Subject: 60 mm AC servo motor with holding brake

Hello,

We build small assembly machines and also sell their axes to other builders. For vertical screw drives we need an AC servo motor with a holding brake and an absolute encoder, 20,000 a year. It should cost no more than 150 euros to make, leads included.

Rating: 400 W, 1.27 N m continuous at 3000 rpm and 4.8 N m peak, bolted to an aluminium plate 250 x 250 x 6 mm in air of 40 °C. Our amplifier is in the 200 V class and gives each motor 1.7 A continuous and 7.1 A peak. The shaft carries 250 N across it at the middle of the key and 68 N along it, either way.

With power off, the brake must hold 1.27 N m, also when worn, and let the shaft turn no more than 2 degrees in all. It must release on 24 V less 10%. The encoder reads 17 bits a turn and keeps counting turns on our 3.6 V cell.

The mounting is fixed: 60 mm square flange, 50 h7 pilot 3 mm high, four 5.5 mm holes on a 70 mm circle; 14 h6 shaft reaching 30 mm from the flange face, with a 5 x 5 x 20 key and an M5 end thread. Behind that face we have 145 mm. The body must stay within the flange's square, except on the lead side, where rigid parts may reach 55 mm from the shaft axis. Mass is 2 kg at most. The body must meet IP65; the connectors needn't. Short leads end in circular plastic receptacles for our harness: shell 13, nine-way, for power and brake; shell 11, seven contacts, for the encoder.

As a small-motor works you know your limits: your winders can't reach inside a closed core, and the assembly cell has one upright press.

Regards,
Purchasing and machine design

# The design

**What the axis asks**

- 1.27 N m × 314 rad/s = 399 W, so the torque is the thermal load case and 4.8 N m the magnetic one.
- The amplifier fixes the torque per ampere: at least 1.27 / 1.7 = 0.75 N m/A continuous and 4.8 / 7.1 = 0.68 N m/A at peak.
- 250 N at mid-key, 68 N along the shaft, and a vertical load that hangs on the brake.

**1. Where the length goes**

I put the brake between rotor and rear bearing, and the encoder last. With the brake behind the bearing, its 22 mm would move the code disc from 11 to about 33 mm beyond the bearing's middle, and shaft bending would reach the encoder. The lengths are 16 mm front bracket, 65 stator, 33 rear housing and 16.5 cover: 130.5 mm.

**2. A core that open winders can fill**

A one-piece closed core can't be wound here. Twelve loose teeth can, but then twelve joints set the bore. I split the core into a star, whose teeth are joined at the bore, and a yoke pressed over it. Coils are wound on bobbins and slid on from outside. The bridges between teeth are 0.25 mm thick, so they saturate: two of them stand against a 3.9 mm tooth.

- Both parts are 100 stamped sheets of 0.5 mm M400-50A, held by pressed pegs. The stack is 50 mm long and the yoke 57 mm across.
- Each coil has 65 turns of 0.425 mm wire. A phase is four coils of 8 m: 0.0175 × 32 / 0.142 = 3.9 ohms.
- I estimate 1.35 N m at 1.7 A and 5.1 N m at 7.1 A. Sixty turns would give about 4.7 N m at peak, too little. At 3000 rpm the winding makes 0.79 / 3 × 314 = 83 V a phase, 144 V between lines; 90 turns would make 199 V and leave the amplifier nothing.

**3. A skin instead of a housing tube**

An aluminium tube inside the 60 mm square would have 1.5 mm of wall over the yoke. It would carry heat better, but it would still need potting and a separate power outlet. The cost aim decides for bakelite, a thermoset, moulded round the wound core. It forms skin, registers and power pedestal in one shot.

Resin creeps, so it mustn't carry screw preload. Four brass sleeves, 64 mm long and gripped by the yoke, stand between the castings with a steel washer at each end, and the M3 body screws clamp on them. At 0.8 kN a screw, friction holds 4 × 800 × 0.15 × 0.031 = 15 N m against 4.8. The sleeves also earth both castings.

The bore is finished after moulding, in one holding with the front register. That keeps the 0.35 mm between bore and rotor wrap even.

**4. Smooth turning**

Twelve teeth and ten poles cog 60 times a turn, every 6 degrees. The magnets stand in two rows offset by 3 degrees, half a period, so the main ripple cancels. They are NdFeB, bonded on a stamped core under a glass-fibre wrap. Bronze balance rings close the ends.

**5. Shaft and bearings**

A 14 mm output passes through a 15 mm bore, so the front bearing is a 6202. The bearings' middles are 101.8 mm apart and the load is 25.7 mm ahead of the front one: 250 × 127.5 / 101.8 = 313 N in front, 63 N behind. A 6001 is enough at the rear.

The front bearing is fixed both ways. The rear one floats against a 105 N wave washer; that exceeds 68 N, so thrust doesn't shift the rotor. An O-ring keeps the floating outer ring from creeping. The shaft is 42CrMo4, turned, tempered and ground. Its 15 mm seat ends at the flange face and the lip seal runs on 14 mm; with the seal on 15 mm, the first 5 mm of the output would be too thick for a coupling. The seal, 14 x 24 x 3 in FKM, is made to order.

**6. Holding a load without power**

Six springs press an armature on a friction disc with 127 N. Two faces at 19.75 mm radius and a friction of 0.35 hold 2 × 127 × 0.35 × 0.01975 = 1.76 N m. With poor friction of 0.28 and the gap worn from 0.2 to 0.3 mm, 124 N still hold 1.37 N m.

The disc slides on a 20 mm square hub with 0.1 mm of play. Contact comes 6 mm from the middle of each flat: 0.05 / 6 is 0.5 degree each way. The armature's guides can add 0.1 / 23.1, or 0.25 degree each way. The hub is pressed on over a key and adds none.

The coil has 51 ohms and takes 24 / 51 = 0.47 A cold.

**7. Encoder in a hot place**

The rear housing may reach about 125 °C and the board 91 °C, both estimates. Bare metal that hot burns at a touch, so the cover carries a hot-surface sign. The machine needs a guard round the motor, vented so that the air inside stays at 40 °C or less; the instructions packed with every motor must say so, since axes are sold on to other builders; they aren't in the parts list yet. The board's parts are 125 °C grades and its header 105 °C; the amplifier stops the motor when the board reports 100 °C. A picked shim sets 0.5 mm between code disc and grating. A pin clocks the hub, so the stored angle survives a repair.

**8. Leads within 55 mm**

A lead leaving square to the body would need its gland and bend on top of the hood. All three leave along the motor instead. The highest point is the power gland nut: 33.5 + 0.9 + 6 + 6.5 = 46.9 mm from the axis. Brake and encoder hoods slant by 15 and 20 degrees so that their leads pass the hood ahead.

The earth blade is 1 mm longer than the phases' and lies across them, so it connects first and the plug fits one way only.

**Making it**

- Front bracket and rear housing: A380, die cast, then turned and tapped; the bracket also gets four counterbores for washers. Volume pays for the dies; outer faces have draft, and seats carry stock for turning. Recessed body corners leave room for the mounting screws.
- Cover, hoods, gland nuts: moulded PBT-GF30 V0. Bobbins, brake spool, encoder base: PPS-GF40.
- Brake body and hub: pressed and sintered, so coil groove and square need no milling; the poles are ground. Armature and plate: blanked and ground. Friction disc: pressed resin-bonded brake lining, faced on its rim.
- Coil pins, tie sleeves, brake spacers: cut from wire or tube. Encoder hub: turned aluminium. Brake springs: coiled.
- Connection and encoder boards: etched FR4.
- Terminals: stamped brass. Gaskets: moulded FKM, for the hot faces. Lead bushes: NBR.
- Bought: bearings, seal, O-rings, magnets, wire, code disc, sensor, screws, washers, sign, connectors.

**Putting it together**

1. Wind the bobbins, fit them on the star, press on the yoke with its sleeves, screw on the earth terminal, solder the connection board, mould and bore.
2. Build the rotor and brake hub on the shaft.
3. Press on the front bracket with its bearing. The shaft itself stands in the nest for both bearing presses, so no pressing force passes through balls.
4. Turn the work over, lay four washers in the bracket and lower the stator on. Lay the other four in its upper face. Fit the rear housing with 24 V on the brake, so that the disc is free to find its hub.
5. Press on the rear bearing, tighten the body screws, slide the lip seal on over a guide cone that covers the keyway, and fit the wave washer.
6. Fit the encoder and store its angle, then cover, sign, leads and output key.

For service, cover and encoder come off from the rear. The body screws' heads are under the cover. A failed winding means a new stator.

**Check against the brief**

- Continuous 1.27 N m: missed by estimate. Brake, seal and heat leave about 1.13 N m, 11% short. The resin skin is part of the price. The stack must grow to 57 mm (50 × 1.27 / 1.13 = 56.2), which the 14.3 mm of spare length allows. That is 1% to spare on an estimate, so its heat has to be worked out anew and its torque measured.
- Peak 4.8 N m at 7.1 A: to be tested; hot magnets leave no margin on 50 mm, while 57 mm gives 5.1 × 57 / 50 = 5.8 N m.
- 200 V class: to be tested under load; 144 V between lines leaves 56 V for the winding's drop, the longer stack's 164 V only 36 V. At 7.1 A the resistance alone takes 1.73 × 7.1 × 3.9 = 48 V, so at peak current the longer stack runs out of voltage below 3000 rpm; the buyer must say up to what speed the peak is needed.
- Shaft loads: met, 313 N on the front bearing and 105 N of preload against 68 N. With both thrusts that is 0.56 × 313 + 1.8 × 173 = 487 N on a 6202 rated 7.65 kN, or 21,000 hours at 3000 rpm. The shaft's circlip groove sees 18 MPa, about 70 with its notch, against some 400 in fatigue.
- Brake 1.27 N m: to be tested; 1.37 N m by calculation when worn, at a friction of 0.28.
- Brake play 2 degrees: met, about 1.5 degrees with the armature's guides; the drawings must hold the square's play to 0.15 mm, which makes 1.9.
- Release at 21.6 V, hot and worn: to be tested.
- Encoder, 17 bits and turn count: to be tested; the board's turn sensor and other chips aren't drawn.
- Flange, shaft and connectors: met, 60 mm square, pilot 50 h7 x 3, four 5.5 mm holes on 70; shaft 14 h6 x 30, key 5 x 5 x 20, M5; shell 13 with nine contacts, shell 11 with seven.
- Length 145 mm: met, 130.7 with the sign, and 137.7 with the longer stack. Lead side 55 mm: met, 46.9; elsewhere the body stays in the 60 mm square.
- Mass 2 kg: met, 1.73; the longer stack adds under 0.2, as even 60 × 60 × 7 mm of solid steel weighs 0.198.
- IP65 body: to be tested.
- 150 euros: not costed. Castings, moulded skin and sintered brake parts serve it.

Other weak spots: heat raises each sleeve's clamping force to about 1.3 kN. Bare sleeve ends would press on the rear casting with 1300 / 5.4 = 240 MPa, above the yield of A380 at about 160 MPa. The steel washers more than double the bearing area: 1300 / 13 = 100 MPa. The sleeves carry the earth through them, so bedding-in and tightening torque still need a test. The encoder lead is shipped in bends of 15 mm radius and should get 25 to 30 mm in the machine.

**What is next**

All three points hold up the release. The model that follows still has the 50 mm stack.

1. Settle the core's heat and voltage, redraw it and measure its continuous torque.
2. Test the sleeves' bedding-in and tightening torque, and check the earth path hot.
3. Choose and draw the encoder's missing chips, write the instructions and add them to the parts list, cost every part and finish the tests listed above.

design.py (build123d, millimetres) builds the pieces and their assembly, and ends with product, the parts list, where each made piece names the folder of its shop programs. Its other words: bodies: what moves as one, the first standing still; joins: how the copies of a body hold; joints: a tree, each at 0 in the pose drawn; after: joints that move first; stops: copies that meet at the end of a range; springs: their two ends; cables: drawn only; order: each copy with the way it comes from, and how far; show: about six seconds of the product at work; stands: false if it is held, hung or bolted down; mounted: what a wall, door or bench holds; in_place: wound, tied or threaded where it sits; carries: the load of its use; yearly: how many are made in a year; spec: the ratings, loads, sizes and flows of such a product; drives: what moves each axis; tools: tool points with their payload. Part 1 of 3:

FILE: design.py
"""AC servo motor, 60 mm flange, 400 W, 200 V, with holding brake and absolute encoder.

Pieces are built with the shaft along +Z and the leads toward +X."""
from functools import cache
from math import acos, atan2, cos, degrees, hypot, radians, sin, tan

from build123d import *


# ---- Body
FRAME = 60
FRONT_L, STATOR_L, REAR_L, COVER_BASE_L, DRUM_L = 16, 65, 33, 7.5, 9
STATOR_Z = -FRONT_L
REAR_Z = STATOR_Z - STATOR_L
COVER_Z = REAR_Z - REAR_L
LOBE, RECESS, LOBE_R, RECESS_R = 19.9, 20.4, 1.5, 5
BODY_SCREW_AT, BODY_SCREW_L, BODY_SCREW_HOLE, HEAD_KNURL = (26.5, 16.2), 105, 3.4, 24
NOTCH_AT, NOTCH_R, REAR_NOTCH, COVER_NOTCH = (23.5, 12.7), 3.3, 2, 1.7
SKIN_DRAFT, CORE_DRAFT, DRAFT = 0.6, 3, 1
STOCK, GATE_STOCK, LEAD_IN, POCKET_CORNER_R, POCKET_FLOOR_R = 0.5, 0.8, 0.3, 1.2, 0.5
SPIGOT_D, SPIGOT_L, SPIGOT_PLAY, SPIGOT_SEAT_L = 54, 1.6, 0.05, 2

# ---- Front bracket: the usual 60 mm servo flange, 50 h7 pilot, four holes on a 70 circle
EAR_T, EAR_R, MOUNT_PCD, MOUNT_HOLE = 6, 4, 70, 5.5
PILOT_D, PILOT_H = 50, 3
FACE_POCKET_R, FACE_RIB = (17, 23.5), 7
INNER_POCKET_R, INNER_RIB, INNER_RIBS, INNER_RIB_SET, FRONT_WEB = (20.6, 26.5), 2.5, 8, 3, 3.5
BODY_TAP_L, BODY_DRILL_L = 10, 12
SEAL_D, SEAL_W, SEAL_GRIP, SEAL_SHOULDER_D, SEAL_LIP_D, SEAL_LIP_H = 24, 3, 0.2, 22.8, 16, 1

# ---- Bearings (bore, outside, width, inner ring, outer ring's bore)
FRONT_BEARING, FRONT_BEARING_Z, BEARING_RELIEF_D, BEARING_RELIEF = (15, 35, 11, 21.4, 21.9), -2.2, 30, 0.6
REAR_BEARING, REAR_BEARING_Z = (12, 28, 8, 17.1, 17.7), -105.5
CREEP_RING, CREEP_GROOVE_D, CREEP_GROOVE_W = (28, 1), 29.6, 1.3  # an O-ring centres the floating outer ring and keeps it from turning
BORE_RING_T, BORE_GROOVE_D, BORE_GROOVE_W = 1.5, 37, 1.6  # DIN 472 - 35
CLIP_T, CLIP_GROOVE_W, FRONT_CLIP_D = 1, 1.1, 14.3  # DIN 471 - 15
WAVE_D, WAVE_T, WAVE_GAP, WAVE_FREE = (22.5, 27.5), 0.7, 1.3, 2.4  # two nested turns: 105 N, so the rated 68 N of thrust doesn't move the rotor
WAVE_H = WAVE_GAP + 0.3  # drawn nearly as fitted
COLLAR_Z = FRONT_BEARING_Z - FRONT_BEARING[2]
TAIL_Z = REAR_BEARING_Z - REAR_BEARING[2]
CREEP_RING_Z = (REAR_BEARING_Z + TAIL_Z) / 2

# ---- Stator, its origin in the middle of the stack
SHEET_T, SHEETS, STACK_Z = 0.5, 100, -47
STACK = SHEET_T * SHEETS
PEG_D, PEG_H, PEG_GRIP, PEGS = 1.2, 0.25, 0.02, 3
TEETH, BORE_D, BORE_STOCK, BRIDGE, BRIDGE_ANGLE, TOOTH_W, TOOTH_ROOT = 12, 33, 0.15, 0.25, 3, 3.9, 17.7
YOKE_D, YOKE_FLAT, TOOTH_SEAT, TOOTH_GRIP = 57, 25.4, 0.4, 0.01
STAR_PEG_R, YOKE_PEG_R = 21.5, 27.1
TIE_SLEEVE_D, TIE_SLEEVE_BORE, TIE_SLEEVE_EDGE, FORK_W, FORK_REACH, FORK_GRIP = 4.5, 3.3, 0.1, 6.1, 0.8, 0.06
TIE_WASHER, TIE_SEAT_D = (5.3, 3.3, 1), 5.4  # they keep the sleeves' pressure on the castings below the yield of A380
TIE_SLEEVE_Z, TIE_SLEEVE_L = REAR_Z + TIE_WASHER[2], STATOR_L - TIE_WASHER[2]  # the front washers lie in the bracket, the rear ones in the moulding
EARTH_SCREW_AT, EARTH_EAR_W, EARTH_PILOT, EARTH_SCREW, EARTH_WASHER = (26.2, -15.9), 4.8, 2.65, (3, 8, 5.6, 2.4), (6, 3.2, 0.4)  # DIN 7516 AE, DIN 6798 A
HALF_PITCH = 180 / TEETH
BOBBIN_WALL, BOBBIN_PLAY, BOBBIN_CAP, SLOT_WEB, YOKE_PLAY = 0.8, 0.05, 2, 1.35, 0.1
BOBBIN_W = TOOTH_W + 2 * (BOBBIN_PLAY + BOBBIN_WALL)
BLOCK_T, BLOCK_W, BLOCK_H, GATE_MARK = 2.6, 7.4, 3.8, 0.1
WIRE_D, ENAMEL, COIL_LAYERS = 0.425, 0.02, (13, 12, 13, 12, 8, 5, 2)  # IEC 60317 wire
WIRE_PITCH = WIRE_D + 2 * ENAMEL
LAYER_PITCH = WIRE_PITCH * cos(radians(30))
PIN_W, PIN_X, PIN_PITCH, PIN_HOLE, PIN_DEPTH, PIN_PROUD = 0.8, 25.9, 4.2, 1.04, 2.2, 0.6
LINK_BOARD_D, LINK_BOARD_T, LINK_BOARD_Z, LINK_HOLE, TAB_X = (36, 54.8), 1, -32, 1.35, 31  # the plated holes are 0.2 over the diagonals of pins and terminals
TERMINAL_T, TERMINAL_W, TERMINAL_PITCH, TERMINAL_HOLE = 0.8, 1.2, 3, 1.65
TERMINAL_X, TERMINAL_Z, TERMINAL_TOP, EARTH_BLADE_W, EARTH_STRAP_W, EARTH_LEADS_BY = 29.4, -27.5, 39.5, 1.6, 1.9, 1
FRONT_RECESS_D, REAR_RECESS_D = 44, 51.6
PEDESTAL_X, PEDESTAL_L, PEDESTAL_Y = 33.5, 20, 6
INSERT_D, INSERT_L, INSERT_TAP_L = 3.2, 4.2, 3.7

# ---- Shaft: 14 h6 with a DIN 6885 A 5 x 5 x 20 key and an M5 end hole
SHAFT_D, SHAFT_TIP, SHAFT_SHOULDER, END_TAP_L, END_DRILL_L = 14, 30, 0, 12, 15  # the bearing's seat ends at the flange face
KEY_W, KEY_L, KEY_Z, KEY_DEPTH, KEY_ANGLE = 5, 20, 18, 3, 222
KEYWAY_W = KEY_W - 0.03  # P9
SHAFT_CHAMFER, SHOULDER_CHAMFER = 0.4, 0.2
COLLAR_D, CORE_SEAT_D, HUB_SEAT_D, NECK_D, TAIL_D, TAIL_L, PRESS, HUB_PRESS = 19, 16, 14, 13.97, 8, 5, 0.06, 0.02  # the neck, 14 f7, is the 6001's shoulder
TAIL_TAP_L, TAIL_DRILL_L, HUB_KEY_L, SLIP = 7.5, 9.5, 8, 0.005
TAIL_SLOT_W, TAIL_SLOT_L, TAIL_SLOT_DEPTH = 2.02, 3.8, 1.2  # for the encoder hub's pin

# ---- Rotor
POLES, SKEW, ROTOR_CORE_D, ROTOR_D, RIB_W, RIB_H, ROTOR_PEG_R = 10, 3, 26.6, 32, 0.8, 0.5, 11
MAGNET_ANGLE, MAGNET_EDGE, GLUE, WRAP_T = 32, 1, 0.02, 0.15
BALANCE_D, BALANCE_T, BALANCE_HOLE, BALANCE_HOLES = 31, 3, 2.5, 12

# ---- Brake
BRAKE_D, BRAKE_BORE, BRAKE_L, BRAKE_BACK_Z, BRAKE_GAP, BRAKE_PLAY = 53, 15.5, 14.8, -105, 0.2, 0.1
GROOVE_D, GROOVE_L, SPOOL_WALL, SPOOL_PLAY, SPOOL_L, SPOOL_BED = (27, 42), 11.4, 0.8, 0.1, 11.1, 0.1
BRAKE_WIRE_D, BRAKE_LAYERS, BRAKE_LAYER_PITCH, COIL_TAPE = 0.224, 29, 0.217, 0.1
ARMATURE_T, PLATE_T, PLATE_BORE = 2.8, 1.8, 31
LINING_T, LINING_D, LINING_RELIEF_D, LINING_RELIEF, LINING_BOSS_D, LINING_BOSS_Z, LINING_LEAD_IN = 2.4, 41.5, 37.5, 0.3, 29.5, 6.2, 0.6
BRAKE_PITCH_R, SPACER_ANGLE, SPRING_PITCH_R, SPRING_ANGLE, SPRINGS = 23.1, 60, 23.7, 30, 6
SPACER_D, SPACER_BORE, GUIDE_W, PLATE_HOLE = 4, 2.8, 4.2, 2.8
SPRING_D, SPRING_WIRE, SPRING_COILS, SPRING_FREE, SPRING_POCKET_D, SPRING_POCKET_L = 3.3, 0.6, 12, 14.8, 3.6, 10.8
BRAKE_SCREW_R, BRAKE_SCREW_ANGLE, BRAKE_TAP_L, BRAKE_DRILL_L = 19.6, 30, 5.5, 7
HEADER_X, HEADER_W, HEADER_H, HEADER_PLAY, HEADER_PITCH, HEADER_PIN_Z = (18.4, 22), 6.4, 2.8, 0.3, 2.5, -1.3  # the spool's two-pin header
HEADER_KEY, WIRE_SLOT_W, WIRE_WRAP_L = (4, 0.8, 1.6), 1, 0.9
BRAKE_PLUG, BRAKE_PORT, BRAKE_PORT_R = (11, 6.4, 3.4), (7.2, 4.2), 1.2
HUB_AF, HUB_R, HUB_L, HUB_PLAY, HUB_KEYWAY, HUB_LEAD_IN, HUB_CLEAR = 20, 4, 10, 0.1, 9.3, 0.8, 1.2
POLE_Z = BRAKE_BACK_Z + BRAKE_L
SPOOL_D = (GROOVE_D[0] + 2 * SPOOL_PLAY, GROOVE_D[1] - 2 * SPOOL_PLAY)
BRAKE_COIL_R = SPOOL_D[0] / 2 + SPOOL_WALL + BRAKE_LAYERS * BRAKE_LAYER_PITCH
SPOOL_Z = POLE_Z - GROOVE_L + SPOOL_BED
BRAKE_PLUG_Z = SPOOL_Z + HEADER_PIN_Z
SPACER_L = BRAKE_GAP + ARMATURE_T + LINING_T
LINING_Z = POLE_Z + BRAKE_GAP + ARMATURE_T
HUB_Z = LINING_Z + HUB_CLEAR
HUB_KEY_Z = HUB_Z + HUB_L / 2

# ---- Rear housing, inside
BRAKE_ROOM_D, BRAKE_CORE_R, BRAKE_ROOM_DRAFT, BRAKE_SEAT_L, REAR_WALL = 53.4, 26.45, 1, 3, 3
LOBE_CORE_D, LOBE_CORE_L, LOBE_LEAD_L, LOBE_FLUTE_W = (2.6, 3.3), 11, 10, 5
REAR_POCKET_R, BEARING_HUB_Z, POST_R, POST_ANGLE, POST_RIB = (16.3, 24.5), -116, 19, 75, 5
RIM_D, RIM_L, RIM_PLAY, ORING, ORING_GROOVE_W, ORING_LAND = 53.5, 3.2, 0.25, (52, 1), 1.4, 0.9
COVER_TAP_L, COVER_DRILL_L, POST_TAP_L, POST_DRILL_L, M25_HOLE = 5.5, 7.5, 5.8, 7.2, 2.9
PAD_X, PAD_DRAFT = 31.5, 8

# ---- Cover
DRUM_D, DRUM_R, COVER_WALL, COVER_EDGE_R, COVER_SCREW_L = 49.5, 1.5, 2, 0.5, 12
COVER_L = COVER_BASE_L + DRUM_L
SIGN_R, SIGN_T = 17.3, 0.2
COVER_SIZE = FRAME - 2 * (REAR_L + GATE_STOCK) * tan(radians(SKIN_DRAFT))
DUCT_Y, SEAT_X, SEAT_Y, SEAT_T = (4, 17), 32.3, (-0.5, 21.5), 5.2
ENCODER_PORT, ENCODER_PORT_L = (7, 8.7), 11.5  # the signal plug passes through it

# ---- Encoder
BASE_D, BASE_BORE, BASE_T, BASE_PILOT_BORE, BASE_PLAY, POST_D, POST_HOLE = 44, 20, 2, 23, 0.05, 5, 2.3
DOWEL_D, DOWEL_POST_D, BASE_DOWEL_R, BASE_DOWEL_L, BOARD_DOWEL_R, BOARD_DOWEL_ANGLE, DOWEL_HOLE = 1.55, 3, 16.1, 2, 19.5, 165, 1.6
DISC_D, DISC_T, DISC_Z, DISC_SEAT_D, DISC_PLAY, TRACK_R, TRACK_ANGLE = 30, 1, -120.3, 10, 0.4, 12.5, 255
DISC_HUB_D, DISC_HUB_WEB, DISC_HUB_GAP, DISC_HUB_POCKET, HUB_PIN, HUB_PIN_Z, HUB_PIN_HOLE = 18, 1.5, 0.5, 6.5, (2, 6), 2.5, 1.98
SHIM = (6, 3, 0.3)  # DIN 988; 0.1 to 0.6 are picked to set the 0.5 between disc and grating
TURN_MAGNET_D, TURN_MAGNET_T = 14, 1
LED_D, LED_L, LED_BOSS_D, LED_BOSS_H, LED_SLOT, LED_PAD_R, LED_PAD_PITCH = 3, 2.4, 5.4, 1.6, 1.8, 18.5, 2
LED_PLAY = 0.15
BOARD_D, BOARD_T, BOARD_Z, BOARD_HOLE = 44, 1, -123.9, 2.2
SENSOR, GRATING = (5, 5, 1.6), (4, 4, 0.5)
SOCKET, SOCKET_AT, SIGNAL_PLUG, SIGNAL_CORES = (5.4, 9, 3.2), (9, 8), (5, 7.6, 1.9), 7  # Molex Pico-Clasp, 7 ways

# ---- Lead outlets: body, flange and screw pattern (along, across the lead), screw size, corner radius, height, height of the gland; place (x, y, z) and slant
POWER_HOOD = dict(body=(16.2, 16), flange=(18.6, 24.6), screws=(14.6, 20.6), screw=2, r=3, h=11.3, axis=6, at=(PEDESTAL_X, -7, -71), slant=0)
BRAKE_HOOD = dict(body=(10.6, 12), flange=(11.8, 21), screws=(7.8, 17), screw=2, r=1.5, h=11.3, axis=6, at=(PAD_X, 0, -102.5), slant=15)
ENCODER_HOOD = dict(body=(10, 10.8), flange=(10.6, 19), screws=(5.2, 14.4), screw=1.6, r=1.5, h=11.1, axis=5.8, at=(SEAT_X, 10.5, -122.3), slant=20)
HOODS = [POWER_HOOD, BRAKE_HOOD, ENCODER_HOOD]
HOOD_WALL, HOOD_FLANGE, HOOD_EDGE, HOOD_PLAY, HOOD_FOOT = 1.4, 2, 2, 0.2, 1.9  # hole and foot are so much wider than their screw
HOOD_SCREW_L, PILOT_HOLE, COVER_PILOT_HOLE, PILOT_L = 7, 1.6, 1.3, 4.6  # the encoder hood's screws stand two diameters from the edges of the cover's seat
GASKET_T, GASKET_GAP, GASKET_BEAD = 1.15, 0.9, 1.1
GLAND_M, GLAND_PITCH, GLAND_BORE, GLAND_NECK, GLAND_RELIEF, GLAND_RELIEF_D, GLAND_L = 10, 0.75, 7, 0.2, 1.2, 9, 5.5
NUT_D, NUT_L, NUT_COLLAR, NUT_WALL, NUT_FLUTES, NUT_TAP_L, NUT_SET = 13, 9.3, 1.3, 1.5, 30, 6.2, 0.5
BUSH_D, BUSH_L, POWER_LEAD, THIN_LEAD = 9.2, 3.3, 6.5, 5
POWER_PLUG, POWER_PLUG_SET = (5.2, 12, 8), 1

# ---- AMP CPC free-hanging receptacles, shells 13 and 11: diameters; lengths from the mouth; where the flange lies on the floor (x, z), and the slope
POWER_CPC = dict(barrel=21, flange=28, nut=24, tail=18, way=13, sleeve=7, nose=11, neck=27, grip=39, clamp=55, length=67, at=(77, -34), droop=10)
SIGNAL_CPC = dict(barrel=16, flange=24, nut=19, tail=12, way=6.6, sleeve=12, nose=11, neck=14, grip=24, clamp=35, length=44, at=(55, -9), droop=0)
CPC_FLANGE_T, CPC_WALL, CPC_MOUTH, SADDLE_W, SADDLE_T, SADDLE_EAR, SADDLE_GAP = 2.5, 1.5, 11, 6.5, 3, 7, 0.8
CPC_WINDOW, CPC_WINDOW_Z, CPC_KEYWAY, CPC_KEYWAYS = (3, 1.6), -5.9, (1.6, 0.7), (0, 80, 150, 210, 280)
SLEEVE_WALL, STRIP = 1.2, 4  # the sheaths end STRIP beyond the saddles
CONTACT_D, CONTACT_SET, CONTACT_TAIL, POWER_PITCH, SIGNAL_PITCH = 1.5, 3, 1, 4, 3.2
TIE_BIG, TIE_SMALL = (4.8, 1.2, 8), (2.5, 1, 4.6)  # strap width, thickness, head

UP = (Align.CENTER, Align.CENTER, Align.MIN)
DOWN = (Align.CENTER, Align.CENTER, Align.MAX)
CUT = Mode.SUBTRACT


def slope(angle):
    return tan(radians(angle))


def polar(r, angle):
    return r * cos(radians(angle)), r * sin(radians(angle))


def circle_of(r, count, start=0):
    return [polar(r, start + 360 * k / count) for k in range(count)]


def pinwheel(x, y):
    return [(x, y), (-y, x), (-x, -y), (y, -x)]


def level(z):
    return Plane.XY.offset(z)


BODY_SCREWS = pinwheel(*BODY_SCREW_AT)
COVER_SCREWS = pinwheel(BODY_SCREW_AT[0], -BODY_SCREW_AT[1])
MOUNT_HOLES = circle_of(MOUNT_PCD / 2, 4, 45)
BRAKE_SCREWS = circle_of(BRAKE_SCREW_R, 3, BRAKE_SCREW_ANGLE)
SPACERS = circle_of(BRAKE_PITCH_R, 3, SPACER_ANGLE)
SPRING_SEATS = circle_of(SPRING_PITCH_R, SPRINGS, SPRING_ANGLE)
POSTS = circle_of(POST_R, 3, POST_ANGLE)
BASE_DOWEL, BOARD_DOWELS = polar(BASE_DOWEL_R, POST_ANGLE), circle_of(BOARD_DOWEL_R, 2, BOARD_DOWEL_ANGLE)
POWER_CONTACTS = [(POWER_PITCH * x, POWER_PITCH * y) for x in (1, 0, -1) for y in (1, 0, -1)]
SIGNAL_CONTACTS = [(0, 0), *circle_of(SIGNAL_PITCH, SIGNAL_CORES - 1)]
EARTH_Y, *PHASE_Y = [POWER_HOOD["at"][1] + TERMINAL_PITCH * (k - 1.5) for k in range(4)]
EARTH_Z = -STACK / 2 - TERMINAL_T
HEADER_Y = (-HEADER_PITCH / 2, HEADER_PITCH / 2)


def seat(hood, origin_z=0):
    """The face that a hood is screwed to: X along its lead, Z away from the motor."""
    x, y, z = hood["at"]
    along_z, along_y = polar(1, hood["slant"])
    return Plane((x, y, z - origin_z), x_dir=(0, along_y, along_z), z_dir=(1, 0, 0))


def hood_screws(hood, origin_z):
    return [[round(v, 3) for v in (seat(hood, origin_z).location * spot).position] for spot in GridLocations(*hood["screws"], 2, 2)]


def half_section(points):
    """A (radius, z) outline to revolve about Z."""
    with BuildSketch(Plane.XZ) as section:
        with BuildLine():
            Polyline(*points, close=True)
        make_face()
    return section.sketch


def ring(outside, bore):
    with BuildSketch() as face:
        Circle(outside / 2)
        Circle(bore / 2, mode=CUT)
    return face.sketch


def body_outline(size=FRAME):
    """A square with a rounded recess in each corner, for the mounting screws' key."""
    less = (FRAME - size) / 2
    corner = [(size / 2, LOBE - less), (RECESS - less, RECESS - less), (LOBE - less, size / 2)]
    with BuildSketch() as outline:
        Polygon(*[pinwheel(*p)[k] for k in range(4) for p in corner], align=None)
        fillet(outline.vertices().sort_by_distance((0, 0, 0))[4:], LOBE_R)
        fillet(outline.vertices().sort_by_distance((0, 0, 0))[:4], RECESS_R)
    return outline.sketch


def screw_notches():
    """Room for the four body screws' heads."""
    with BuildSketch() as notches:
        with PolarLocations(0, 4):
            with Locations(NOTCH_AT):
                RectangleRounded(14, 14, NOTCH_R, align=Align.MIN)
    return notches.sketch


def pockets(radii, rib, count, start, mouth, floor, draft):
    """The cores of a ring of pockets between ribs, with rounded floors."""
    with BuildPart() as cores:
        with BuildSketch(level(mouth)) as cells:
            Circle(radii[1])
            Circle(radii[0], mode=CUT)
            with PolarLocations(sum(radii) / 2, count, start):
                Rectangle(radii[1], rib, mode=CUT)
            fillet(cells.vertices(), POCKET_CORNER_R)
        extrude(amount=floor - mouth, taper=draft)
        fillet(cores.edges().group_by(Axis.Z)[0 if floor < mouth else -1], POCKET_FLOOR_R)
    return cores.part


# ---------------------------------------------------------------- housing

@cache
def front_casting():
    """The front bracket as it leaves the die."""
    back, rib_top = -FRONT_L - STOCK, -FRONT_L + INNER_RIB_SET
    lean = slope(CORE_DRAFT)
    r_in, r_out = INNER_POCKET_R
    seat_r, seal_r = FRONT_BEARING[1] / 2 - 0.3, SEAL_SHOULDER_D / 2 - STOCK
    with BuildPart() as casting:
        with BuildSketch(level(GATE_STOCK)):
            RectangleRounded(FRAME, FRAME, EAR_R)
        extrude(amount=-EAR_T - GATE_STOCK, taper=SKIN_DRAFT)
        extrude(level(GATE_STOCK) * body_outline(), back - GATE_STOCK, taper=SKIN_DRAFT)
        with Locations((0, 0, GATE_STOCK)):
            Cone(PILOT_D / 2 + STOCK + 0.1, PILOT_D / 2 + STOCK - 0.1, PILOT_H + STOCK - GATE_STOCK, align=UP)
        add(pockets(FACE_POCKET_R, FACE_RIB, 4, 45, PILOT_H + STOCK, 0, 2 * CORE_DRAFT), mode=CUT)
        # Ribbed hollow toward the stator
        step = lean * (rib_top - back)
        revolve(half_section([(r_in, back), (r_out, back), (r_out - step, rib_top), (r_in + step, rib_top)]), Axis.Z, mode=CUT)
        add(pockets((r_in + 0.4, r_out - 0.4), INNER_RIB, INNER_RIBS, 0, rib_top, -FRONT_WEB, CORE_DRAFT), mode=CUT)
        revolve(half_section([(0, back), (seat_r, back), (seat_r - 0.5, FRONT_BEARING_Z - STOCK), (seal_r, FRONT_BEARING_Z - STOCK),
                              (seal_r + 0.8, PILOT_H + STOCK), (0, PILOT_H + STOCK)]), Axis.Z, mode=CUT)
    return casting.part


def make_front_bracket():
    c, seat_r, back = LEAD_IN, (FRONT_BEARING[1] + GLUE) / 2, -FRONT_L  # the outer ring is bonded in
    with BuildPart() as bracket:
        add(front_casting())
        # Mounting face, pilot, seal seat, bearing seat, ring groove and the stator's register
        revolve(half_section([
            (0, 10), (FRAME, 10), (FRAME, 0), (PILOT_D / 2, 0), (PILOT_D / 2, PILOT_H - c), (PILOT_D / 2 - c, PILOT_H),
            (SEAL_D / 2 + c, PILOT_H), (SEAL_D / 2, PILOT_H - c), (SEAL_D / 2, PILOT_H - SEAL_W), (SEAL_SHOULDER_D / 2, PILOT_H - SEAL_W),
            (SEAL_SHOULDER_D / 2, FRONT_BEARING_Z + BEARING_RELIEF), (BEARING_RELIEF_D / 2, FRONT_BEARING_Z + BEARING_RELIEF),
            (BEARING_RELIEF_D / 2, FRONT_BEARING_Z), (seat_r, FRONT_BEARING_Z), (seat_r, COLLAR_Z), (BORE_GROOVE_D / 2, COLLAR_Z),
            (BORE_GROOVE_D / 2, COLLAR_Z - BORE_GROOVE_W), (seat_r, COLLAR_Z - BORE_GROOVE_W), (seat_r, back + c), (seat_r + c, back),
            (SPIGOT_D / 2 - 2, back), (SPIGOT_D / 2 - 2, back + SPIGOT_SEAT_L), (SPIGOT_D / 2, back + SPIGOT_SEAT_L),
            (SPIGOT_D / 2, back + c), (SPIGOT_D / 2 + c, back), (FRAME, back), (FRAME, back - 5), (0, back - 5)]), Axis.Z, mode=CUT)
        with Locations(*MOUNT_HOLES):
            Hole(MOUNT_HOLE / 2)
        with Locations(level(back)), Locations(*BODY_SCREWS):
            Hole(3 / 2, BODY_TAP_L)
            Hole(2.5 / 2, BODY_DRILL_L)
            Hole(TIE_SEAT_D / 2, TIE_WASHER[2])
    return bracket.part


@cache
def rear_casting():
    """The rear housing as it leaves the die; its origin is on the face toward the stator."""
    back, end = -REAR_L - STOCK, -REAR_L - RIM_L - STOCK
    floor, hub = BRAKE_BACK_Z - REAR_Z, BEARING_HUB_Z - REAR_Z - STOCK
    bore_r = REAR_BEARING[1] / 2 - 0.3
    pad_h = PAD_X - FRAME / 2 + 1
    with BuildPart() as casting:
        extrude(level(GATE_STOCK) * body_outline(), back - GATE_STOCK, taper=SKIN_DRAFT)
        extrude(level(REAR_NOTCH - REAR_L) * screw_notches(), -REAR_NOTCH - 1, taper=-CORE_DRAFT, mode=CUT)
        with Locations((0, 0, end)):
            Cone(RIM_D / 2 + STOCK - 0.2, RIM_D / 2 + STOCK, RIM_L, align=UP)
        with BuildSketch(seat(BRAKE_HOOD, REAR_Z).offset(-pad_h)):
            RectangleRounded(*[size + 1 for size in BRAKE_HOOD["flange"]], HOOD_EDGE + 0.5)
        extrude(amount=pad_h, taper=PAD_DRAFT)
        # Brake room, bearing hub and ribbed encoder room
        revolve(half_section([
            (0, GATE_STOCK), (BRAKE_CORE_R, GATE_STOCK), (BRAKE_CORE_R - slope(BRAKE_ROOM_DRAFT) * (GATE_STOCK - floor), floor + STOCK),
            (bore_r - 0.5, floor + STOCK), (bore_r, hub),
            (REAR_POCKET_R[1] - 0.38, hub), (REAR_POCKET_R[1] - 0.27, end), (0, end)]), Axis.Z, mode=CUT)
        add(pockets((REAR_POCKET_R[0], REAR_POCKET_R[1] - 0.5), POST_RIB, 3, POST_ANGLE, hub, floor - REAR_WALL, CORE_DRAFT), mode=CUT)
        with BuildSketch(level(GATE_STOCK)):
            for x, y in COVER_SCREWS:
                SlotCenterPoint((0.9 * x, 0.9 * y), (0.98 * x, 0.98 * y), LOBE_FLUTE_W)
        extrude(amount=floor - GATE_STOCK, taper=1.5 * DRAFT, mode=CUT)
        with Locations(level(GATE_STOCK)), Locations(*BODY_SCREWS):
            Cone(LOBE_CORE_D[0] / 2, LOBE_CORE_D[1] / 2, LOBE_CORE_L + GATE_STOCK, align=DOWN, mode=CUT)
        with Locations(level(REAR_NOTCH - REAR_L)), Locations(*BODY_SCREWS):
            Cone(LOBE_CORE_D[1] / 2, LOBE_CORE_D[0] / 2, LOBE_LEAD_L, align=UP, mode=CUT)
    return casting.part


def make_rear_housing():
    c, back, end = LEAD_IN, -REAR_L, -REAR_L - RIM_L
    floor, hub = BRAKE_BACK_Z - REAR_Z, BEARING_HUB_Z - REAR_Z
    ledge, seat_r, rim_r, groove = floor + BRAKE_SEAT_L, REAR_BEARING[1] / 2, (RIM_D - RIM_PLAY) / 2, back - ORING_LAND
    with BuildPart() as housing:
        add(rear_casting())
        # Stator register, brake seat, bearing seat, encoder face and the cover's rim with its O-ring groove
        revolve(half_section([
            (0, 5), (FRAME, 5), (FRAME, 0), (SPIGOT_D / 2 + c, 0), (SPIGOT_D / 2, -c), (SPIGOT_D / 2, -SPIGOT_SEAT_L),
            (BRAKE_ROOM_D / 2, -SPIGOT_SEAT_L), (BRAKE_ROOM_D / 2, ledge + c), (BRAKE_D / 2, ledge - c), (BRAKE_D / 2, floor), (seat_r, floor),
            (seat_r, hub + c), (seat_r + c, hub), (REAR_POCKET_R[1], hub), (REAR_POCKET_R[1], end), (rim_r - c, end), (rim_r, end + c),
            (rim_r, groove - ORING_GROOVE_W), (ORING[0] / 2, groove - ORING_GROOVE_W), (ORING[0] / 2, groove), (rim_r, groove),
            (rim_r, back), (FRAME, back), (FRAME, end - 5), (0, end - 5)]), Axis.Z, mode=CUT)
        with Locations(level(CREEP_RING_Z - REAR_Z)):
            Cylinder(CREEP_GROOVE_D / 2, CREEP_GROOVE_W, mode=CUT)
        with Locations(*BODY_SCREWS):
            Hole(BODY_SCREW_HOLE / 2)
        with Locations(*BRAKE_SCREWS):
            Hole(M25_HOLE / 2)
        with Locations(level(back)), Locations(*COVER_SCREWS):
            Hole(2.5 / 2, COVER_TAP_L)
            Hole(2.05 / 2, COVER_DRILL_L)
        with Locations(level(hub)), Locations(*POSTS):
            Hole(2 / 2, POST_TAP_L)
            Hole(1.6 / 2, POST_DRILL_L)
        with Locations(level(hub)), Locations(BASE_DOWEL):
            Hole(DOWEL_HOLE / 2, BASE_DOWEL_L + STOCK)
        with Locations(seat(BRAKE_HOOD, REAR_Z)), GridLocations(*BRAKE_HOOD["screws"], 2, 2):
            Hole(PILOT_HOLE / 2, PILOT_L)
        with BuildSketch(Plane.YZ.offset(PAD_X)), Locations((0, BRAKE_PLUG_Z - REAR_Z)):  # port for the brake's plug
            RectangleRounded(*BRAKE_PORT, BRAKE_PORT_R)
        extrude(amount=BRAKE_D / 2 - STOCK - PAD_X, mode=CUT)
    return housing.part


def make_cover():
    duct_y, duct_w = sum(DUCT_Y) / 2, DUCT_Y[1] - DUCT_Y[0]
    with BuildPart() as cover:
        extrude(body_outline(COVER_SIZE), -COVER_BASE_L, taper=SKIN_DRAFT)
        fillet(cover.faces().sort_by(Axis.Z)[0].edges(), COVER_EDGE_R)
        with BuildSketch(level(-COVER_BASE_L)):
            Circle(DRUM_D / 2)
        extrude(amount=-DRUM_L, taper=2 * DRAFT)
        fillet(cover.faces().sort_by(Axis.Z)[0].edges(), DRUM_R)
        # Duct from the drum to the encoder hood's seat
        with BuildSketch(), Locations((SEAT_X, duct_y)):
            Rectangle(FRAME - 20, duct_w)
            Rectangle(2 * SEAT_T + 0.6, SEAT_Y[1] - SEAT_Y[0])
        extrude(amount=-COVER_L, taper=DRAFT)
        split(bisect_by=Plane.YZ.offset(SEAT_X), keep=Keep.BOTTOM)
        with BuildSketch():
            Circle(RIM_D / 2)
        extrude(amount=COVER_WALL - COVER_BASE_L, taper=SKIN_DRAFT, mode=CUT)
        Cone(RIM_D / 2 - 0.1, RIM_D / 2 + 0.2, 0.6, align=DOWN, mode=CUT)
        with BuildSketch():
            Circle(DRUM_D / 2 - COVER_WALL + 0.1)
        extrude(amount=COVER_WALL - COVER_L, taper=DRAFT, mode=CUT)
        with BuildSketch(level(-RIM_L - 1)):
            with Locations((SEAT_X, duct_y)):
                Rectangle(FRAME - 20, duct_w - 2 * COVER_WALL)
            Circle(RIM_D / 2 - 0.2, mode=Mode.INTERSECT)
        extrude(amount=COVER_WALL - COVER_L + RIM_L + 1, taper=DRAFT, mode=CUT)
        extrude(level(-COVER_NOTCH) * screw_notches(), COVER_NOTCH + 1, taper=-DRAFT, mode=CUT)
        with Locations(*COVER_SCREWS):
            Cone(M25_HOLE / 2, M25_HOLE / 2 + 0.1, COVER_BASE_L, align=DOWN, mode=CUT)
        with Locations(*BODY_SCREWS):  # cored out
            Cone(1.4, 1.5, COVER_BASE_L - COVER_WALL, align=DOWN, mode=CUT)
        with BuildSketch(seat(ENCODER_HOOD, COVER_Z)):
            RectangleRounded(*ENCODER_PORT, POCKET_CORNER_R)
        extrude(amount=-ENCODER_PORT_L, taper=DRAFT, mode=CUT)
        with Locations(seat(ENCODER_HOOD, COVER_Z)), GridLocations(*ENCODER_HOOD["screws"], 2, 2):
            Hole(COVER_PILOT_HOLE / 2, PILOT_L)
    return cover.part


def make_warning_sign():
    """Its hot-surface symbol isn't drawn"""
    with BuildPart() as sign:
        with BuildSketch() as triangle:
            RegularPolygon(SIGN_R, 3, rotation=90)
            fillet(triangle.vertices(), 1.5)
        extrude(amount=SIGN_T)
    return sign.part


# ---------------------------------------------------------------- stator

def lamination(outline, peg_r):
    """One sheet with the half-sheared pegs that interlock the stack. The strip is bought annealed and with its C5 insulating coat."""
    with BuildPart() as sheet:
        extrude(outline, SHEET_T)
        with PolarLocations(peg_r, PEGS):
            Cylinder((PEG_D - PEG_GRIP) / 2, PEG_H, align=UP, mode=CUT)
            with Locations((0, 0, SHEET_T)):
                Cylinder(PEG_D / 2, PEG_H, align=UP)
    return sheet.part


def round_the_axis(points, count):
    return [tuple(Vector(p).rotate(Axis.Z, 360 * k / count))[:2] for k in range(count) for p in points]


def star_corners():
    side = [(YOKE_FLAT + TOOTH_SEAT + TOOTH_GRIP, TOOTH_W / 2), (TOOTH_ROOT, TOOTH_W / 2), polar(BORE_D / 2 + BRIDGE, HALF_PITCH - BRIDGE_ANGLE / 2)]
    return round_the_axis([(x, -y) for x, y in side[::-1]] + side, TEETH)


def yoke_corners():
    side = [(YOKE_FLAT + TOOTH_SEAT, TOOTH_W / 2), (YOKE_FLAT, TOOTH_W / 2), (YOKE_FLAT, YOKE_FLAT * slope(HALF_PITCH))]
    return round_the_axis([(x, -y) for x, y in side[1::-1]] + side, TEETH)


def make_star_sheet():
    """The bridges between the teeth are thin, so that they saturate and take little flux."""
    with BuildSketch() as star:
        Polygon(*star_corners(), align=None)
        Circle(BORE_D / 2, mode=CUT)
    return lamination(star.sketch, STAR_PEG_R)


def yoke_rim():
    """Round, with four forks that grip the tie sleeves and an ear for the earth screw."""
    reach, angle = hypot(*BODY_SCREW_AT) + FORK_REACH, degrees(atan2(*BODY_SCREW_AT[::-1]))
    with BuildSketch() as rim:
        Circle(YOKE_D / 2)
        with PolarLocations(reach, 4, angle):
            RectangleRounded(FORK_W, FORK_W, SHEET_T / 2, align=(Align.MAX, Align.CENTER))
        SlotCenterPoint(Vector(EARTH_SCREW_AT) * 0.9, EARTH_SCREW_AT, EARTH_EAR_W)
    return rim.sketch


def make_yoke_sheet():
    with BuildSketch() as yoke:
        add(yoke_rim())
        Polygon(*yoke_corners(), align=None, mode=CUT)
        with Locations(*BODY_SCREWS):
            Circle((TIE_SLEEVE_D - FORK_GRIP) / 2, mode=CUT)
        with Locations(EARTH_SCREW_AT):
            Circle(EARTH_PILOT / 2, mode=CUT)
    return lamination(yoke.sketch, YOKE_PEG_R)


def make_tie_sleeve():
    """The body screws clamp both castings on these: they set the stator's length, keep the preload off the resin and carry the earth."""
    with BuildPart() as sleeve:
        extrude(ring(TIE_SLEEVE_D, TIE_SLEEVE_BORE), TIE_SLEEVE_L)
        chamfer(sleeve.edges().filter_by(GeomType.CIRCLE).group_by(SortBy.RADIUS)[-1], TIE_SLEEVE_EDGE)
    return sleeve.part


def make_hood_insert():
    """Its knurl isn't drawn"""
    with BuildPart() as insert:
        Cylinder(INSERT_D / 2, INSERT_L, align=DOWN)
        Hole(2 / 2, INSERT_TAP_L)
    return insert.part


def coil_build(x):
    """How thick a coil may be wound at x from the axis."""
    return x * slope(HALF_PITCH) - SLOT_WEB / 2 / cos(radians(HALF_PITCH)) - BOBBIN_W / 2


def racetrack(x, build):
    with BuildSketch(Plane.YZ.offset(x)) as track:
        RectangleRounded(BOBBIN_W + 2 * build, STACK + 2 * (BOBBIN_CAP + build), BOBBIN_CAP + build)
    return track.sketch


def make_bobbin():
    """The outer flange stands clear of the yoke, which is pressed on over it."""
    outer, block_top = YOKE_FLAT - BOBBIN_WALL, -STACK / 2 - BLOCK_H
    with BuildPart() as bobbin:
        extrude(racetrack(TOOTH_ROOT, 0), outer - TOOTH_ROOT)
        extrude(racetrack(TOOTH_ROOT, coil_build(TOOTH_ROOT)), BOBBIN_WALL)
        extrude(racetrack(outer, coil_build(outer)), BOBBIN_WALL - YOKE_PLAY)
        split(bisect_by=level(block_top))
        with Locations((outer + BLOCK_T / 2, 0, block_top)):
            Box(BLOCK_T, BLOCK_W, BLOCK_H - PEG_H - BOBBIN_PLAY, align=UP)
            with GridLocations(0, PIN_PITCH, 1, 2), Locations((PIN_X - outer - BLOCK_T / 2, 0)):
                Hole(PIN_HOLE / 2, PIN_DEPTH)
        Box(FRAME, TOOTH_W + 2 * BOBBIN_PLAY, STACK + 2 * (PEG_H + BOBBIN_PLAY), mode=CUT)
    return bobbin.part


def make_coil():
    """65 turns in nested layers, for 1.35 N m at 1.7 A, 5.1 at 7.1 A and 3.9 ohms a phase; each layer is drawn as a band"""
    outer = YOKE_FLAT - BOBBIN_WALL
    with BuildPart() as coil:
        for below, rows in list(enumerate(COIL_LAYERS))[::-1]:
            extrude(racetrack(outer, (below + 1) * LAYER_PITCH - ENAMEL), -rows * WIRE_PITCH)
            extrude(racetrack(outer - WIRE_PITCH, below * LAYER_PITCH), -rows * WIRE_PITCH, mode=CUT)
        extrude(racetrack(outer, 0), -WIRE_PITCH, mode=CUT)
    return coil.part


PIN_Z = LINK_BOARD_Z - PIN_PROUD
PIN_L = PIN_DEPTH - STACK / 2 - BLOCK_H - PIN_Z


def make_coil_pin():
    with BuildPart() as pin:
        Box(PIN_W, PIN_W, PIN_L, align=UP)
    return pin.part


def link_board_outline():
    with BuildSketch() as outline:
        Circle(LINK_BOARD_D[1] / 2)
        with Locations((TAB_X - 4, PHASE_Y[1])):
            Rectangle(8, 3 * TERMINAL_PITCH + 0.4)
        fillet([v for v in outline.vertices() if v.Y < -0.1], 0.6)
        Circle(LINK_BOARD_D[0] / 2, mode=CUT)
    return outline.sketch


COIL_PINS = round_the_axis([(PIN_X, -PIN_PITCH / 2), (PIN_X, PIN_PITCH / 2)], TEETH)


def make_connection_board():
    with BuildPart() as board:
        extrude(link_board_outline(), LINK_BOARD_T)
        with Locations(*COIL_PINS):
            Hole(LINK_HOLE / 2)
        with Locations(*[(TERMINAL_X, y) for y in PHASE_Y]):
            Hole(TERMINAL_HOLE / 2)
    return board.part


def phase_terminal_outline():
    """A flat L, as (x, z) of the stator from its corner: the tail stands in the board, the blade in the plug."""
    w, tail, top = TERMINAL_W / 2, PIN_Z - TERMINAL_Z, TERMINAL_TOP - TERMINAL_X
    with BuildSketch() as outline:
        Polygon((-w, tail), (w, tail), (w, -w), (top, -w), (top, w), (-w, w), align=None)
        chamfer(outline.vertices().group_by(Axis.X)[-1] + outline.vertices().group_by(Axis.Y)[0], LEAD_IN)
    return outline.sketch


def earth_terminal_outline():
    """An eye that is screwed flat on the yoke, and a blade that is longer than the phases', lies across theirs and stands out of their row."""
    eye, side, top = EARTH_WASHER[0] / 2, EARTH_Y - EARTH_SCREW_AT[1], TERMINAL_TOP + EARTH_LEADS_BY - EARTH_SCREW_AT[0]
    with BuildSketch() as outline:
        with Locations((eye - EARTH_STRAP_W, side)):
            Rectangle(top - eye + EARTH_STRAP_W, EARTH_BLADE_W, align=(Align.MIN, Align.CENTER))
            Rectangle(EARTH_STRAP_W, side, align=(Align.MIN, Align.MAX))
        chamfer(outline.vertices().group_by(Axis.X)[-1], LEAD_IN)
        Circle(eye)
    return outline.sketch


def make_phase_terminal():
    with BuildPart() as blade:
        extrude(phase_terminal_outline(), TERMINAL_T)
    return blade.part


def make_earth_terminal():
    with BuildPart() as blade:
        extrude(earth_terminal_outline(), TERMINAL_T)
        Hole(EARTH_WASHER[1] / 2)
    return blade.part

def terminal_place(y):
    return Pos(TERMINAL_X, y + TERMINAL_T / 2, TERMINAL_Z) * Rot(90, 0, 0)


@cache
def wound_stator(bore=BORE_D):
    """Core, sleeves, wound bobbins, pins, board, terminals and inserts as they stand in the mould; the resin between the turns isn't drawn"""
    phase, outer = make_phase_terminal(), YOKE_FLAT - BOBBIN_WALL
    with BuildPart() as pole:
        extrude(racetrack(YOKE_FLAT, coil_build(YOKE_FLAT)), TOOTH_ROOT - YOKE_FLAT, taper=HALF_PITCH)
        with Locations((outer, 0, -STACK / 2)):
            Box(BLOCK_T + GATE_MARK, BLOCK_W, BLOCK_H, align=(Align.MIN, Align.CENTER, Align.MAX))
        with Locations((PIN_X, 0, -STACK / 2 - BLOCK_H)), GridLocations(0, PIN_PITCH, 1, 2):
            Box(PIN_W, PIN_W, PIN_L - PIN_DEPTH, align=DOWN)
            Box(2 * PIN_W, 2 * PIN_W, 1, align=DOWN)  # soldered wire end
    with BuildPart() as stator:
        with BuildSketch():
            add(yoke_rim())
            RegularPolygon(YOKE_FLAT, TEETH, major_radius=False, rotation=HALF_PITCH, mode=CUT)
            RegularPolygon(TOOTH_ROOT, TEETH, major_radius=False, rotation=HALF_PITCH)
            with PolarLocations(TOOTH_ROOT, TEETH, HALF_PITCH):  # the resin runs between the poles down to the bridges
                Rectangle(TOOTH_W, SLOT_WEB, mode=CUT)
            Polygon(*star_corners(), align=None)
            Circle(bore / 2, mode=CUT)
        extrude(amount=STACK / 2, both=True)
        with Locations(level(STACK / 2)), PolarLocations(YOKE_PEG_R, PEGS):
            Cylinder(PEG_D / 2, PEG_H, align=UP)
        with PolarLocations(0, TEETH):
            add(pole.part)
        extrude(level(LINK_BOARD_Z) * link_board_outline(), LINK_BOARD_T)
        add([terminal_place(y) * phase for y in PHASE_Y])
        with Locations(level(TIE_SLEEVE_Z - STACK_Z)), Locations(*BODY_SCREWS):
            Cylinder(TIE_SLEEVE_D / 2, TIE_SLEEVE_L, align=UP)
        extrude(Pos(*EARTH_SCREW_AT, EARTH_Z) * earth_terminal_outline(), TERMINAL_T)
        with Locations((*EARTH_SCREW_AT, EARTH_Z)):
            Cylinder(EARTH_WASHER[0] / 2, EARTH_WASHER[2], align=DOWN)
            Cylinder(EARTH_SCREW[2] / 2, EARTH_WASHER[2] + EARTH_SCREW[3], align=DOWN)
        with Locations(seat(POWER_HOOD, STACK_Z)), GridLocations(*POWER_HOOD["screws"], 2, 2):
            Cylinder(INSERT_D / 2, INSERT_L, align=DOWN)
    return stator.part


@cache
def stator_skin(stock=0, bore=BORE_D):
    """The outside of the moulding, with stock on its two registers and in its bore."""
    front, back = STATOR_Z - STACK_Z, REAR_Z - STACK_Z
    spigot_r, c = (SPIGOT_D - SPIGOT_PLAY) / 2, LEAD_IN
    foot = FRAME / 2 - 2
    side = -LOBE - (RECESS - LOBE) * (FRAME / 2 - foot) / (FRAME / 2 - RECESS) + 0.05
    with BuildPart() as skin:
        extrude(level(back) * body_outline(), STATOR_L)
        with BuildSketch(Plane.YZ.offset(foot)), Locations(((PEDESTAL_Y + side) / 2, POWER_HOOD["at"][2] - STACK_Z)):
            RectangleRounded(PEDESTAL_Y - side, PEDESTAL_L - 0.1, 1)
        extrude(amount=PEDESTAL_X - foot, taper=DRAFT)
        for face, way, recess_d in ((front, 1, FRONT_RECESS_D), (back, -1, REAR_RECESS_D)):
            top = face + way * SPIGOT_L
            revolve(half_section([(recess_d / 2 - 0.1, face), (spigot_r + stock, face), (spigot_r + stock, top - way * (c + stock)),
                                  (spigot_r - c, top), (recess_d / 2, top)]), Axis.Z)
        revolve(half_section([(0, front), (BORE_D / 2, front), (bore / 2, STACK / 2), (bore / 2, -STACK / 2), (BORE_D / 2, back), (0, back)]), Axis.Z, mode=CUT)
        with Locations(level(back)), Locations(*BODY_SCREWS):  # seats of the rear tie washers
            Hole(TIE_SEAT_D / 2, TIE_WASHER[2])
    return skin.part


def make_stator_moulding():
    skin, insert = stator_skin(), wound_stator()
    with BuildPart() as moulding:
        add(skin)
        add(insert, mode=CUT)
    return moulding.part


# ---------------------------------------------------------------- rotor

def shaft_steps():
    """Diameter, front end, rear end and chamfer of each step, from the output to the encoder. The core's seat has a straight knurl that isn't drawn"""
    core = STACK_Z + STACK / 2 + BALANCE_T
    ends = [SHAFT_TIP, SHAFT_SHOULDER, COLLAR_Z, core, HUB_Z + HUB_L, HUB_Z, REAR_BEARING_Z, TAIL_Z, TAIL_Z - TAIL_L]
    sizes = [SHAFT_D, FRONT_BEARING[0] + 0.01, COLLAR_D, CORE_SEAT_D + PRESS, HUB_SEAT_D + HUB_PRESS, NECK_D, REAR_BEARING[0] + 0.01, TAIL_D - SLIP]
    chamfers = [SHAFT_CHAMFER, SHOULDER_CHAMFER, 0, SHAFT_CHAMFER, 0, 0, SHAFT_CHAMFER, SHAFT_CHAMFER]
    return list(zip(sizes, ends, ends[1:], chamfers))


KEYWAYS = [(KEY_Z, KEY_L), (HUB_KEY_Z, HUB_KEY_L)]


def make_shaft():
    outline = []
    for d, front, rear, c in shaft_steps():
        outline += [(d / 2 - c, front), (d / 2, front - c)] if front > COLLAR_Z else [(d / 2, front)]
        outline += [(d / 2, rear + c), (d / 2 - c, rear)] if front < COLLAR_Z and c else [(d / 2, rear)]
    with BuildPart() as shaft:
        revolve(half_section([(0, SHAFT_TIP), *outline, (0, TAIL_Z - TAIL_L)]), Axis.Z)
        extrude(level(FRONT_BEARING_Z) * ring(COLLAR_D, FRONT_CLIP_D), CLIP_GROOVE_W, mode=CUT)
        with BuildSketch(Plane.YZ.offset(TAIL_D / 2 - TAIL_SLOT_DEPTH)), Locations((0, TAIL_Z - TAIL_L)):
            SlotOverall(2 * TAIL_SLOT_L, TAIL_SLOT_W, rotation=90)
        extrude(amount=TAIL_SLOT_DEPTH, mode=CUT)
        for z, length in KEYWAYS:
            with BuildSketch(Plane.YZ.offset(SHAFT_D / 2 - KEY_DEPTH)), Locations((0, z)):
                SlotOverall(length, KEYWAY_W, rotation=90)
            extrude(amount=KEY_W, mode=CUT)
        with Locations(level(SHAFT_TIP)):
            CounterSinkHole(5 / 2, 3, END_TAP_L, 60)
            Hole(4.2 / 2, END_DRILL_L)
        with Locations(-level(TAIL_Z - TAIL_L)):
            CounterSinkHole(3 / 2, 2, TAIL_TAP_L, 60)
            Hole(2.5 / 2, TAIL_DRILL_L)
    return shaft.part


def make_key(length):
    with BuildPart() as key:
        with BuildSketch(Plane.YZ):
            SlotOverall(length, KEY_W, rotation=90)
        extrude(amount=KEY_W)
        chamfer(key.faces().sort_by(Axis.X)[-1].edges(), 0.25)
    return key.part


def rotor_outline():
    with BuildSketch() as outline:
        Circle(ROTOR_CORE_D / 2)
        with PolarLocations(ROTOR_CORE_D / 2, POLES):  # ribs between the magnets
            Rectangle(2 * RIB_H, RIB_W)
    return outline.sketch


def make_rotor_sheet():
    with BuildSketch() as sheet:
        add(rotor_outline())
        Circle(CORE_SEAT_D / 2, mode=CUT)
    return lamination(sheet.sketch, ROTOR_PEG_R)


def make_magnet():
    r, a = ROTOR_CORE_D / 2 + GLUE, MAGNET_ANGLE / 2
    with BuildPart() as magnet:
        with BuildSketch():
            with BuildLine():
                ThreePointArc(polar(r + MAGNET_EDGE, -a), (ROTOR_D / 2, 0), polar(r + MAGNET_EDGE, a))
                Line(polar(r + MAGNET_EDGE, a), polar(r, a))
                ThreePointArc(polar(r, a), (r, 0), polar(r, -a))
                Line(polar(r, -a), polar(r + MAGNET_EDGE, -a))
            make_face()
        extrude(amount=STACK / 2, dir=(0, 0, 1))
    return magnet.part


def make_ring(outside, bore, length):
    with BuildPart() as plain:
        extrude(ring(outside, bore), length)
    return plain.part


def make_balance_ring():
    with BuildPart() as balance:
        extrude(ring(BALANCE_D, CORE_SEAT_D), BALANCE_T)
        with PolarLocations(ROTOR_PEG_R + 0.5, BALANCE_HOLES):
            Hole(BALANCE_HOLE / 2)
    return balance.part


# ---------------------------------------------------------------- brake

def header_slot():
    """The spool's header slides down this slot in the outer pole and the back."""
    with BuildSketch() as slot, Locations((HEADER_X[0] - HEADER_PLAY, 0)):
        RectangleRounded(BRAKE_D / 2, HEADER_W + 2 * HEADER_PLAY, POCKET_FLOOR_R, align=(Align.MIN, Align.CENTER))
    return slot.sketch


@cache
def brake_compact(stock=0):
    """The magnet body as pressed, standing on its back."""
    r, c, top = (BRAKE_D - BRAKE_PLAY) / 2, LEAD_IN, BRAKE_L + stock
    with BuildPart() as compact:
        revolve(half_section([(BRAKE_BORE / 2, 0), (r - c - 0.2, 0), (r - 0.2, c), (r, c), (r, top), (GROOVE_D[1] / 2, top), (GROOVE_D[1] / 2, BRAKE_L - GROOVE_L),
                              (GROOVE_D[0] / 2, BRAKE_L - GROOVE_L), (GROOVE_D[0] / 2, top), (BRAKE_BORE / 2, top)]), Axis.Z)
        extrude(header_slot(), top, mode=CUT)
    return compact.part


def make_brake_body():
    with BuildPart() as body:
        add(brake_compact())
        with Locations(level(BRAKE_L)), Locations(*SPRING_SEATS):
            Hole(SPRING_POCKET_D / 2, SPRING_POCKET_L)
        with Locations(level(BRAKE_L)), Locations(*SPACERS):
            Hole(2.5 / 2, BRAKE_TAP_L)
            Hole(2.05 / 2, BRAKE_DRILL_L)
        with Locations(*BRAKE_SCREWS):
            Hole(2.5 / 2)
    return body.part


def make_brake_spool():
    """The rear flange carries a keyed two-pin header, and has a slot for each end of the wire: the start runs out under the layers."""
    barrel, rim, thin = SPOOL_D[0] / 2 + SPOOL_WALL, SPOOL_D[1] / 2, SPOOL_WALL - 0.08
    outward = (Align.MIN, Align.CENTER, Align.CENTER)
    with BuildPart() as spool:
        Cylinder(SPOOL_D[1] / 2, SPOOL_L, align=UP)
        Cone(SPOOL_D[0] / 2, SPOOL_D[0] / 2 + 0.1, SPOOL_L, align=UP, mode=CUT)
        revolve(half_section([(barrel, SPOOL_WALL), (rim, thin), (rim, SPOOL_L - thin), (barrel, SPOOL_L - SPOOL_WALL)]), Axis.Z, mode=CUT)
        with Locations((barrel, HEADER_Y[0], SPOOL_WALL / 2), (BRAKE_COIL_R - WIRE_SLOT_W, HEADER_Y[1], SPOOL_WALL / 2)):
            Box(rim, WIRE_SLOT_W, SPOOL_WALL, align=outward, mode=CUT)
        with Locations((HEADER_X[0], 0, -HEADER_H / 2)):
            Box(HEADER_X[1] - HEADER_X[0], HEADER_W, HEADER_H, align=outward)
        with Locations(Plane.YZ.offset(HEADER_X[1])), Locations(*[(y, HEADER_PIN_Z) for y in HEADER_Y]):
            Hole(PIN_HOLE / 2, PIN_DEPTH)
        with Locations((HEADER_X[1], (HEADER_W - HEADER_KEY[1]) / 2, HEADER_PIN_Z)):
            Box(*HEADER_KEY, align=outward)
    return spool.part


def make_brake_coil():
    """1073 turns in nested layers under a wrap of tape, 51 ohms, potted. It frees the brake from 21.6 V, with the motor hot
    and the gap worn to 0.3; each layer is drawn as a band"""
    length, build, corner = SPOOL_L - 2 * SPOOL_WALL, BRAKE_LAYERS * BRAKE_LAYER_PITCH, (Align.MIN, Align.MIN)
    with BuildPart() as coil:
        with BuildSketch(Plane.XZ), Locations((BRAKE_COIL_R - build, 0)):
            Rectangle(build + COIL_TAPE, BRAKE_WIRE_D, align=corner)
            with GridLocations(BRAKE_LAYER_PITCH, 0, BRAKE_LAYERS, 1, align=corner):
                Rectangle(BRAKE_LAYER_PITCH - ENAMEL, length, align=corner)
            with Locations((build, 0)):
                Rectangle(COIL_TAPE, length, align=corner)
        revolve(axis=Axis.Z)
    return coil.part


def make_brake_plug():
    """It passes through the housing's port onto the header, whose key runs in its groove; X is outward."""
    along = (Align.MIN, Align.CENTER, Align.CENTER)
    with BuildPart() as plug:
        Box(*BRAKE_PLUG, align=along)
        chamfer(plug.edges().filter_by(Axis.X), 2 * LEAD_IN)
        chamfer(plug.faces().sort_by(Axis.X)[0].edges(), LEAD_IN)
        with Locations(*[(0, y) for y in HEADER_Y]):
            Box(PIN_L - PIN_DEPTH, PIN_W, PIN_W, align=along, mode=CUT)
        with Locations((0, (HEADER_W - HEADER_KEY[1]) / 2)):
            Box(*[size + 0.2 for size in HEADER_KEY], align=along, mode=CUT)
    return plug.part


def make_brake_spring():
    """The six press with 127 N (124 at the wear limit): 1.76 N m at the lining's friction of 0.35, and still 1.41 at 0.28."""
    return make_ring(SPRING_D, SPRING_D - 2 * SPRING_WIRE, SPRING_POCKET_L + BRAKE_GAP)


def make_brake_spacer():
    return make_ring(SPACER_D, SPACER_BORE, SPACER_L)


def armature_outline():
    with BuildSketch() as outline:
        Circle(BRAKE_D / 2)
        with PolarLocations(BRAKE_PITCH_R + GUIDE_W, 3, SPACER_ANGLE):  # the spacers guide it and take the torque
            SlotCenterToCenter(2 * GUIDE_W, GUIDE_W, mode=CUT)
    return outline.sketch


def make_armature():
    with BuildPart() as armature:
        extrude(armature_outline(), ARMATURE_T)
        Hole(BRAKE_BORE / 2)
    return armature.part


def make_friction_disc(stock=0):
    """Only the rim bears; the boss reaches through the plate to the hub."""
    with BuildPart() as disc:
        with Locations((0, 0, LINING_RELIEF)):
            Cylinder(LINING_D / 2, LINING_T - 2 * LINING_RELIEF, align=UP)
            Cone(LINING_BOSS_D / 2, LINING_BOSS_D / 2 - 0.15, LINING_BOSS_Z - LINING_RELIEF, align=UP)
        with BuildSketch(level(LINING_T - LINING_RELIEF)):
            RectangleRounded(HUB_AF + HUB_PLAY, HUB_AF + HUB_PLAY, HUB_R, rotation=45)
        extrude(amount=LINING_BOSS_Z, both=True, taper=-SKIN_DRAFT, mode=CUT)
        chamfer(disc.faces().sort_by(Axis.Z)[-1].inner_wires()[0].edges(), LINING_LEAD_IN)
        extrude(level(-stock) * ring(LINING_D, LINING_RELIEF_D), LINING_T + 2 * stock)
    return disc.part


def hub_outline(bore=HUB_SEAT_D):
    with BuildSketch() as outline:
        RectangleRounded(HUB_AF, HUB_AF, HUB_R, rotation=45)
        Circle(bore / 2, mode=CUT)
        Rectangle(HUB_KEYWAY, KEY_W, align=(Align.MIN, Align.CENTER), mode=CUT)  # DIN 6885, JS9
    return outline.sketch


def make_brake_hub(bore=HUB_SEAT_D, countersunk=True):
    """It slides over the neck and is pressed on over its key, with retaining compound; the nose leads into the friction disc."""
    with BuildPart() as hub:
        extrude(level(HUB_LEAD_IN) * hub_outline(bore), HUB_L - HUB_LEAD_IN)
        with BuildSketch(level(HUB_LEAD_IN)):
            RectangleRounded(HUB_AF - LEAD_IN, HUB_AF - LEAD_IN, HUB_R - LEAD_IN / 2, rotation=45)
        extrude(amount=-HUB_LEAD_IN, taper=35)
        extrude(hub_outline(bore), HUB_L, mode=Mode.INTERSECT)
        if countersunk:
            with Locations(level(HUB_L)):
                CounterSinkHole(bore / 2, bore / 2 + LEAD_IN, counter_sink_angle=90)
    return hub.part


def make_brake_plate():
    with BuildPart() as plate:
        extrude(ring(BRAKE_D, PLATE_BORE), PLATE_T)
        with Locations(*SPACERS):
            Hole(PLATE_HOLE / 2)
    return plate.part
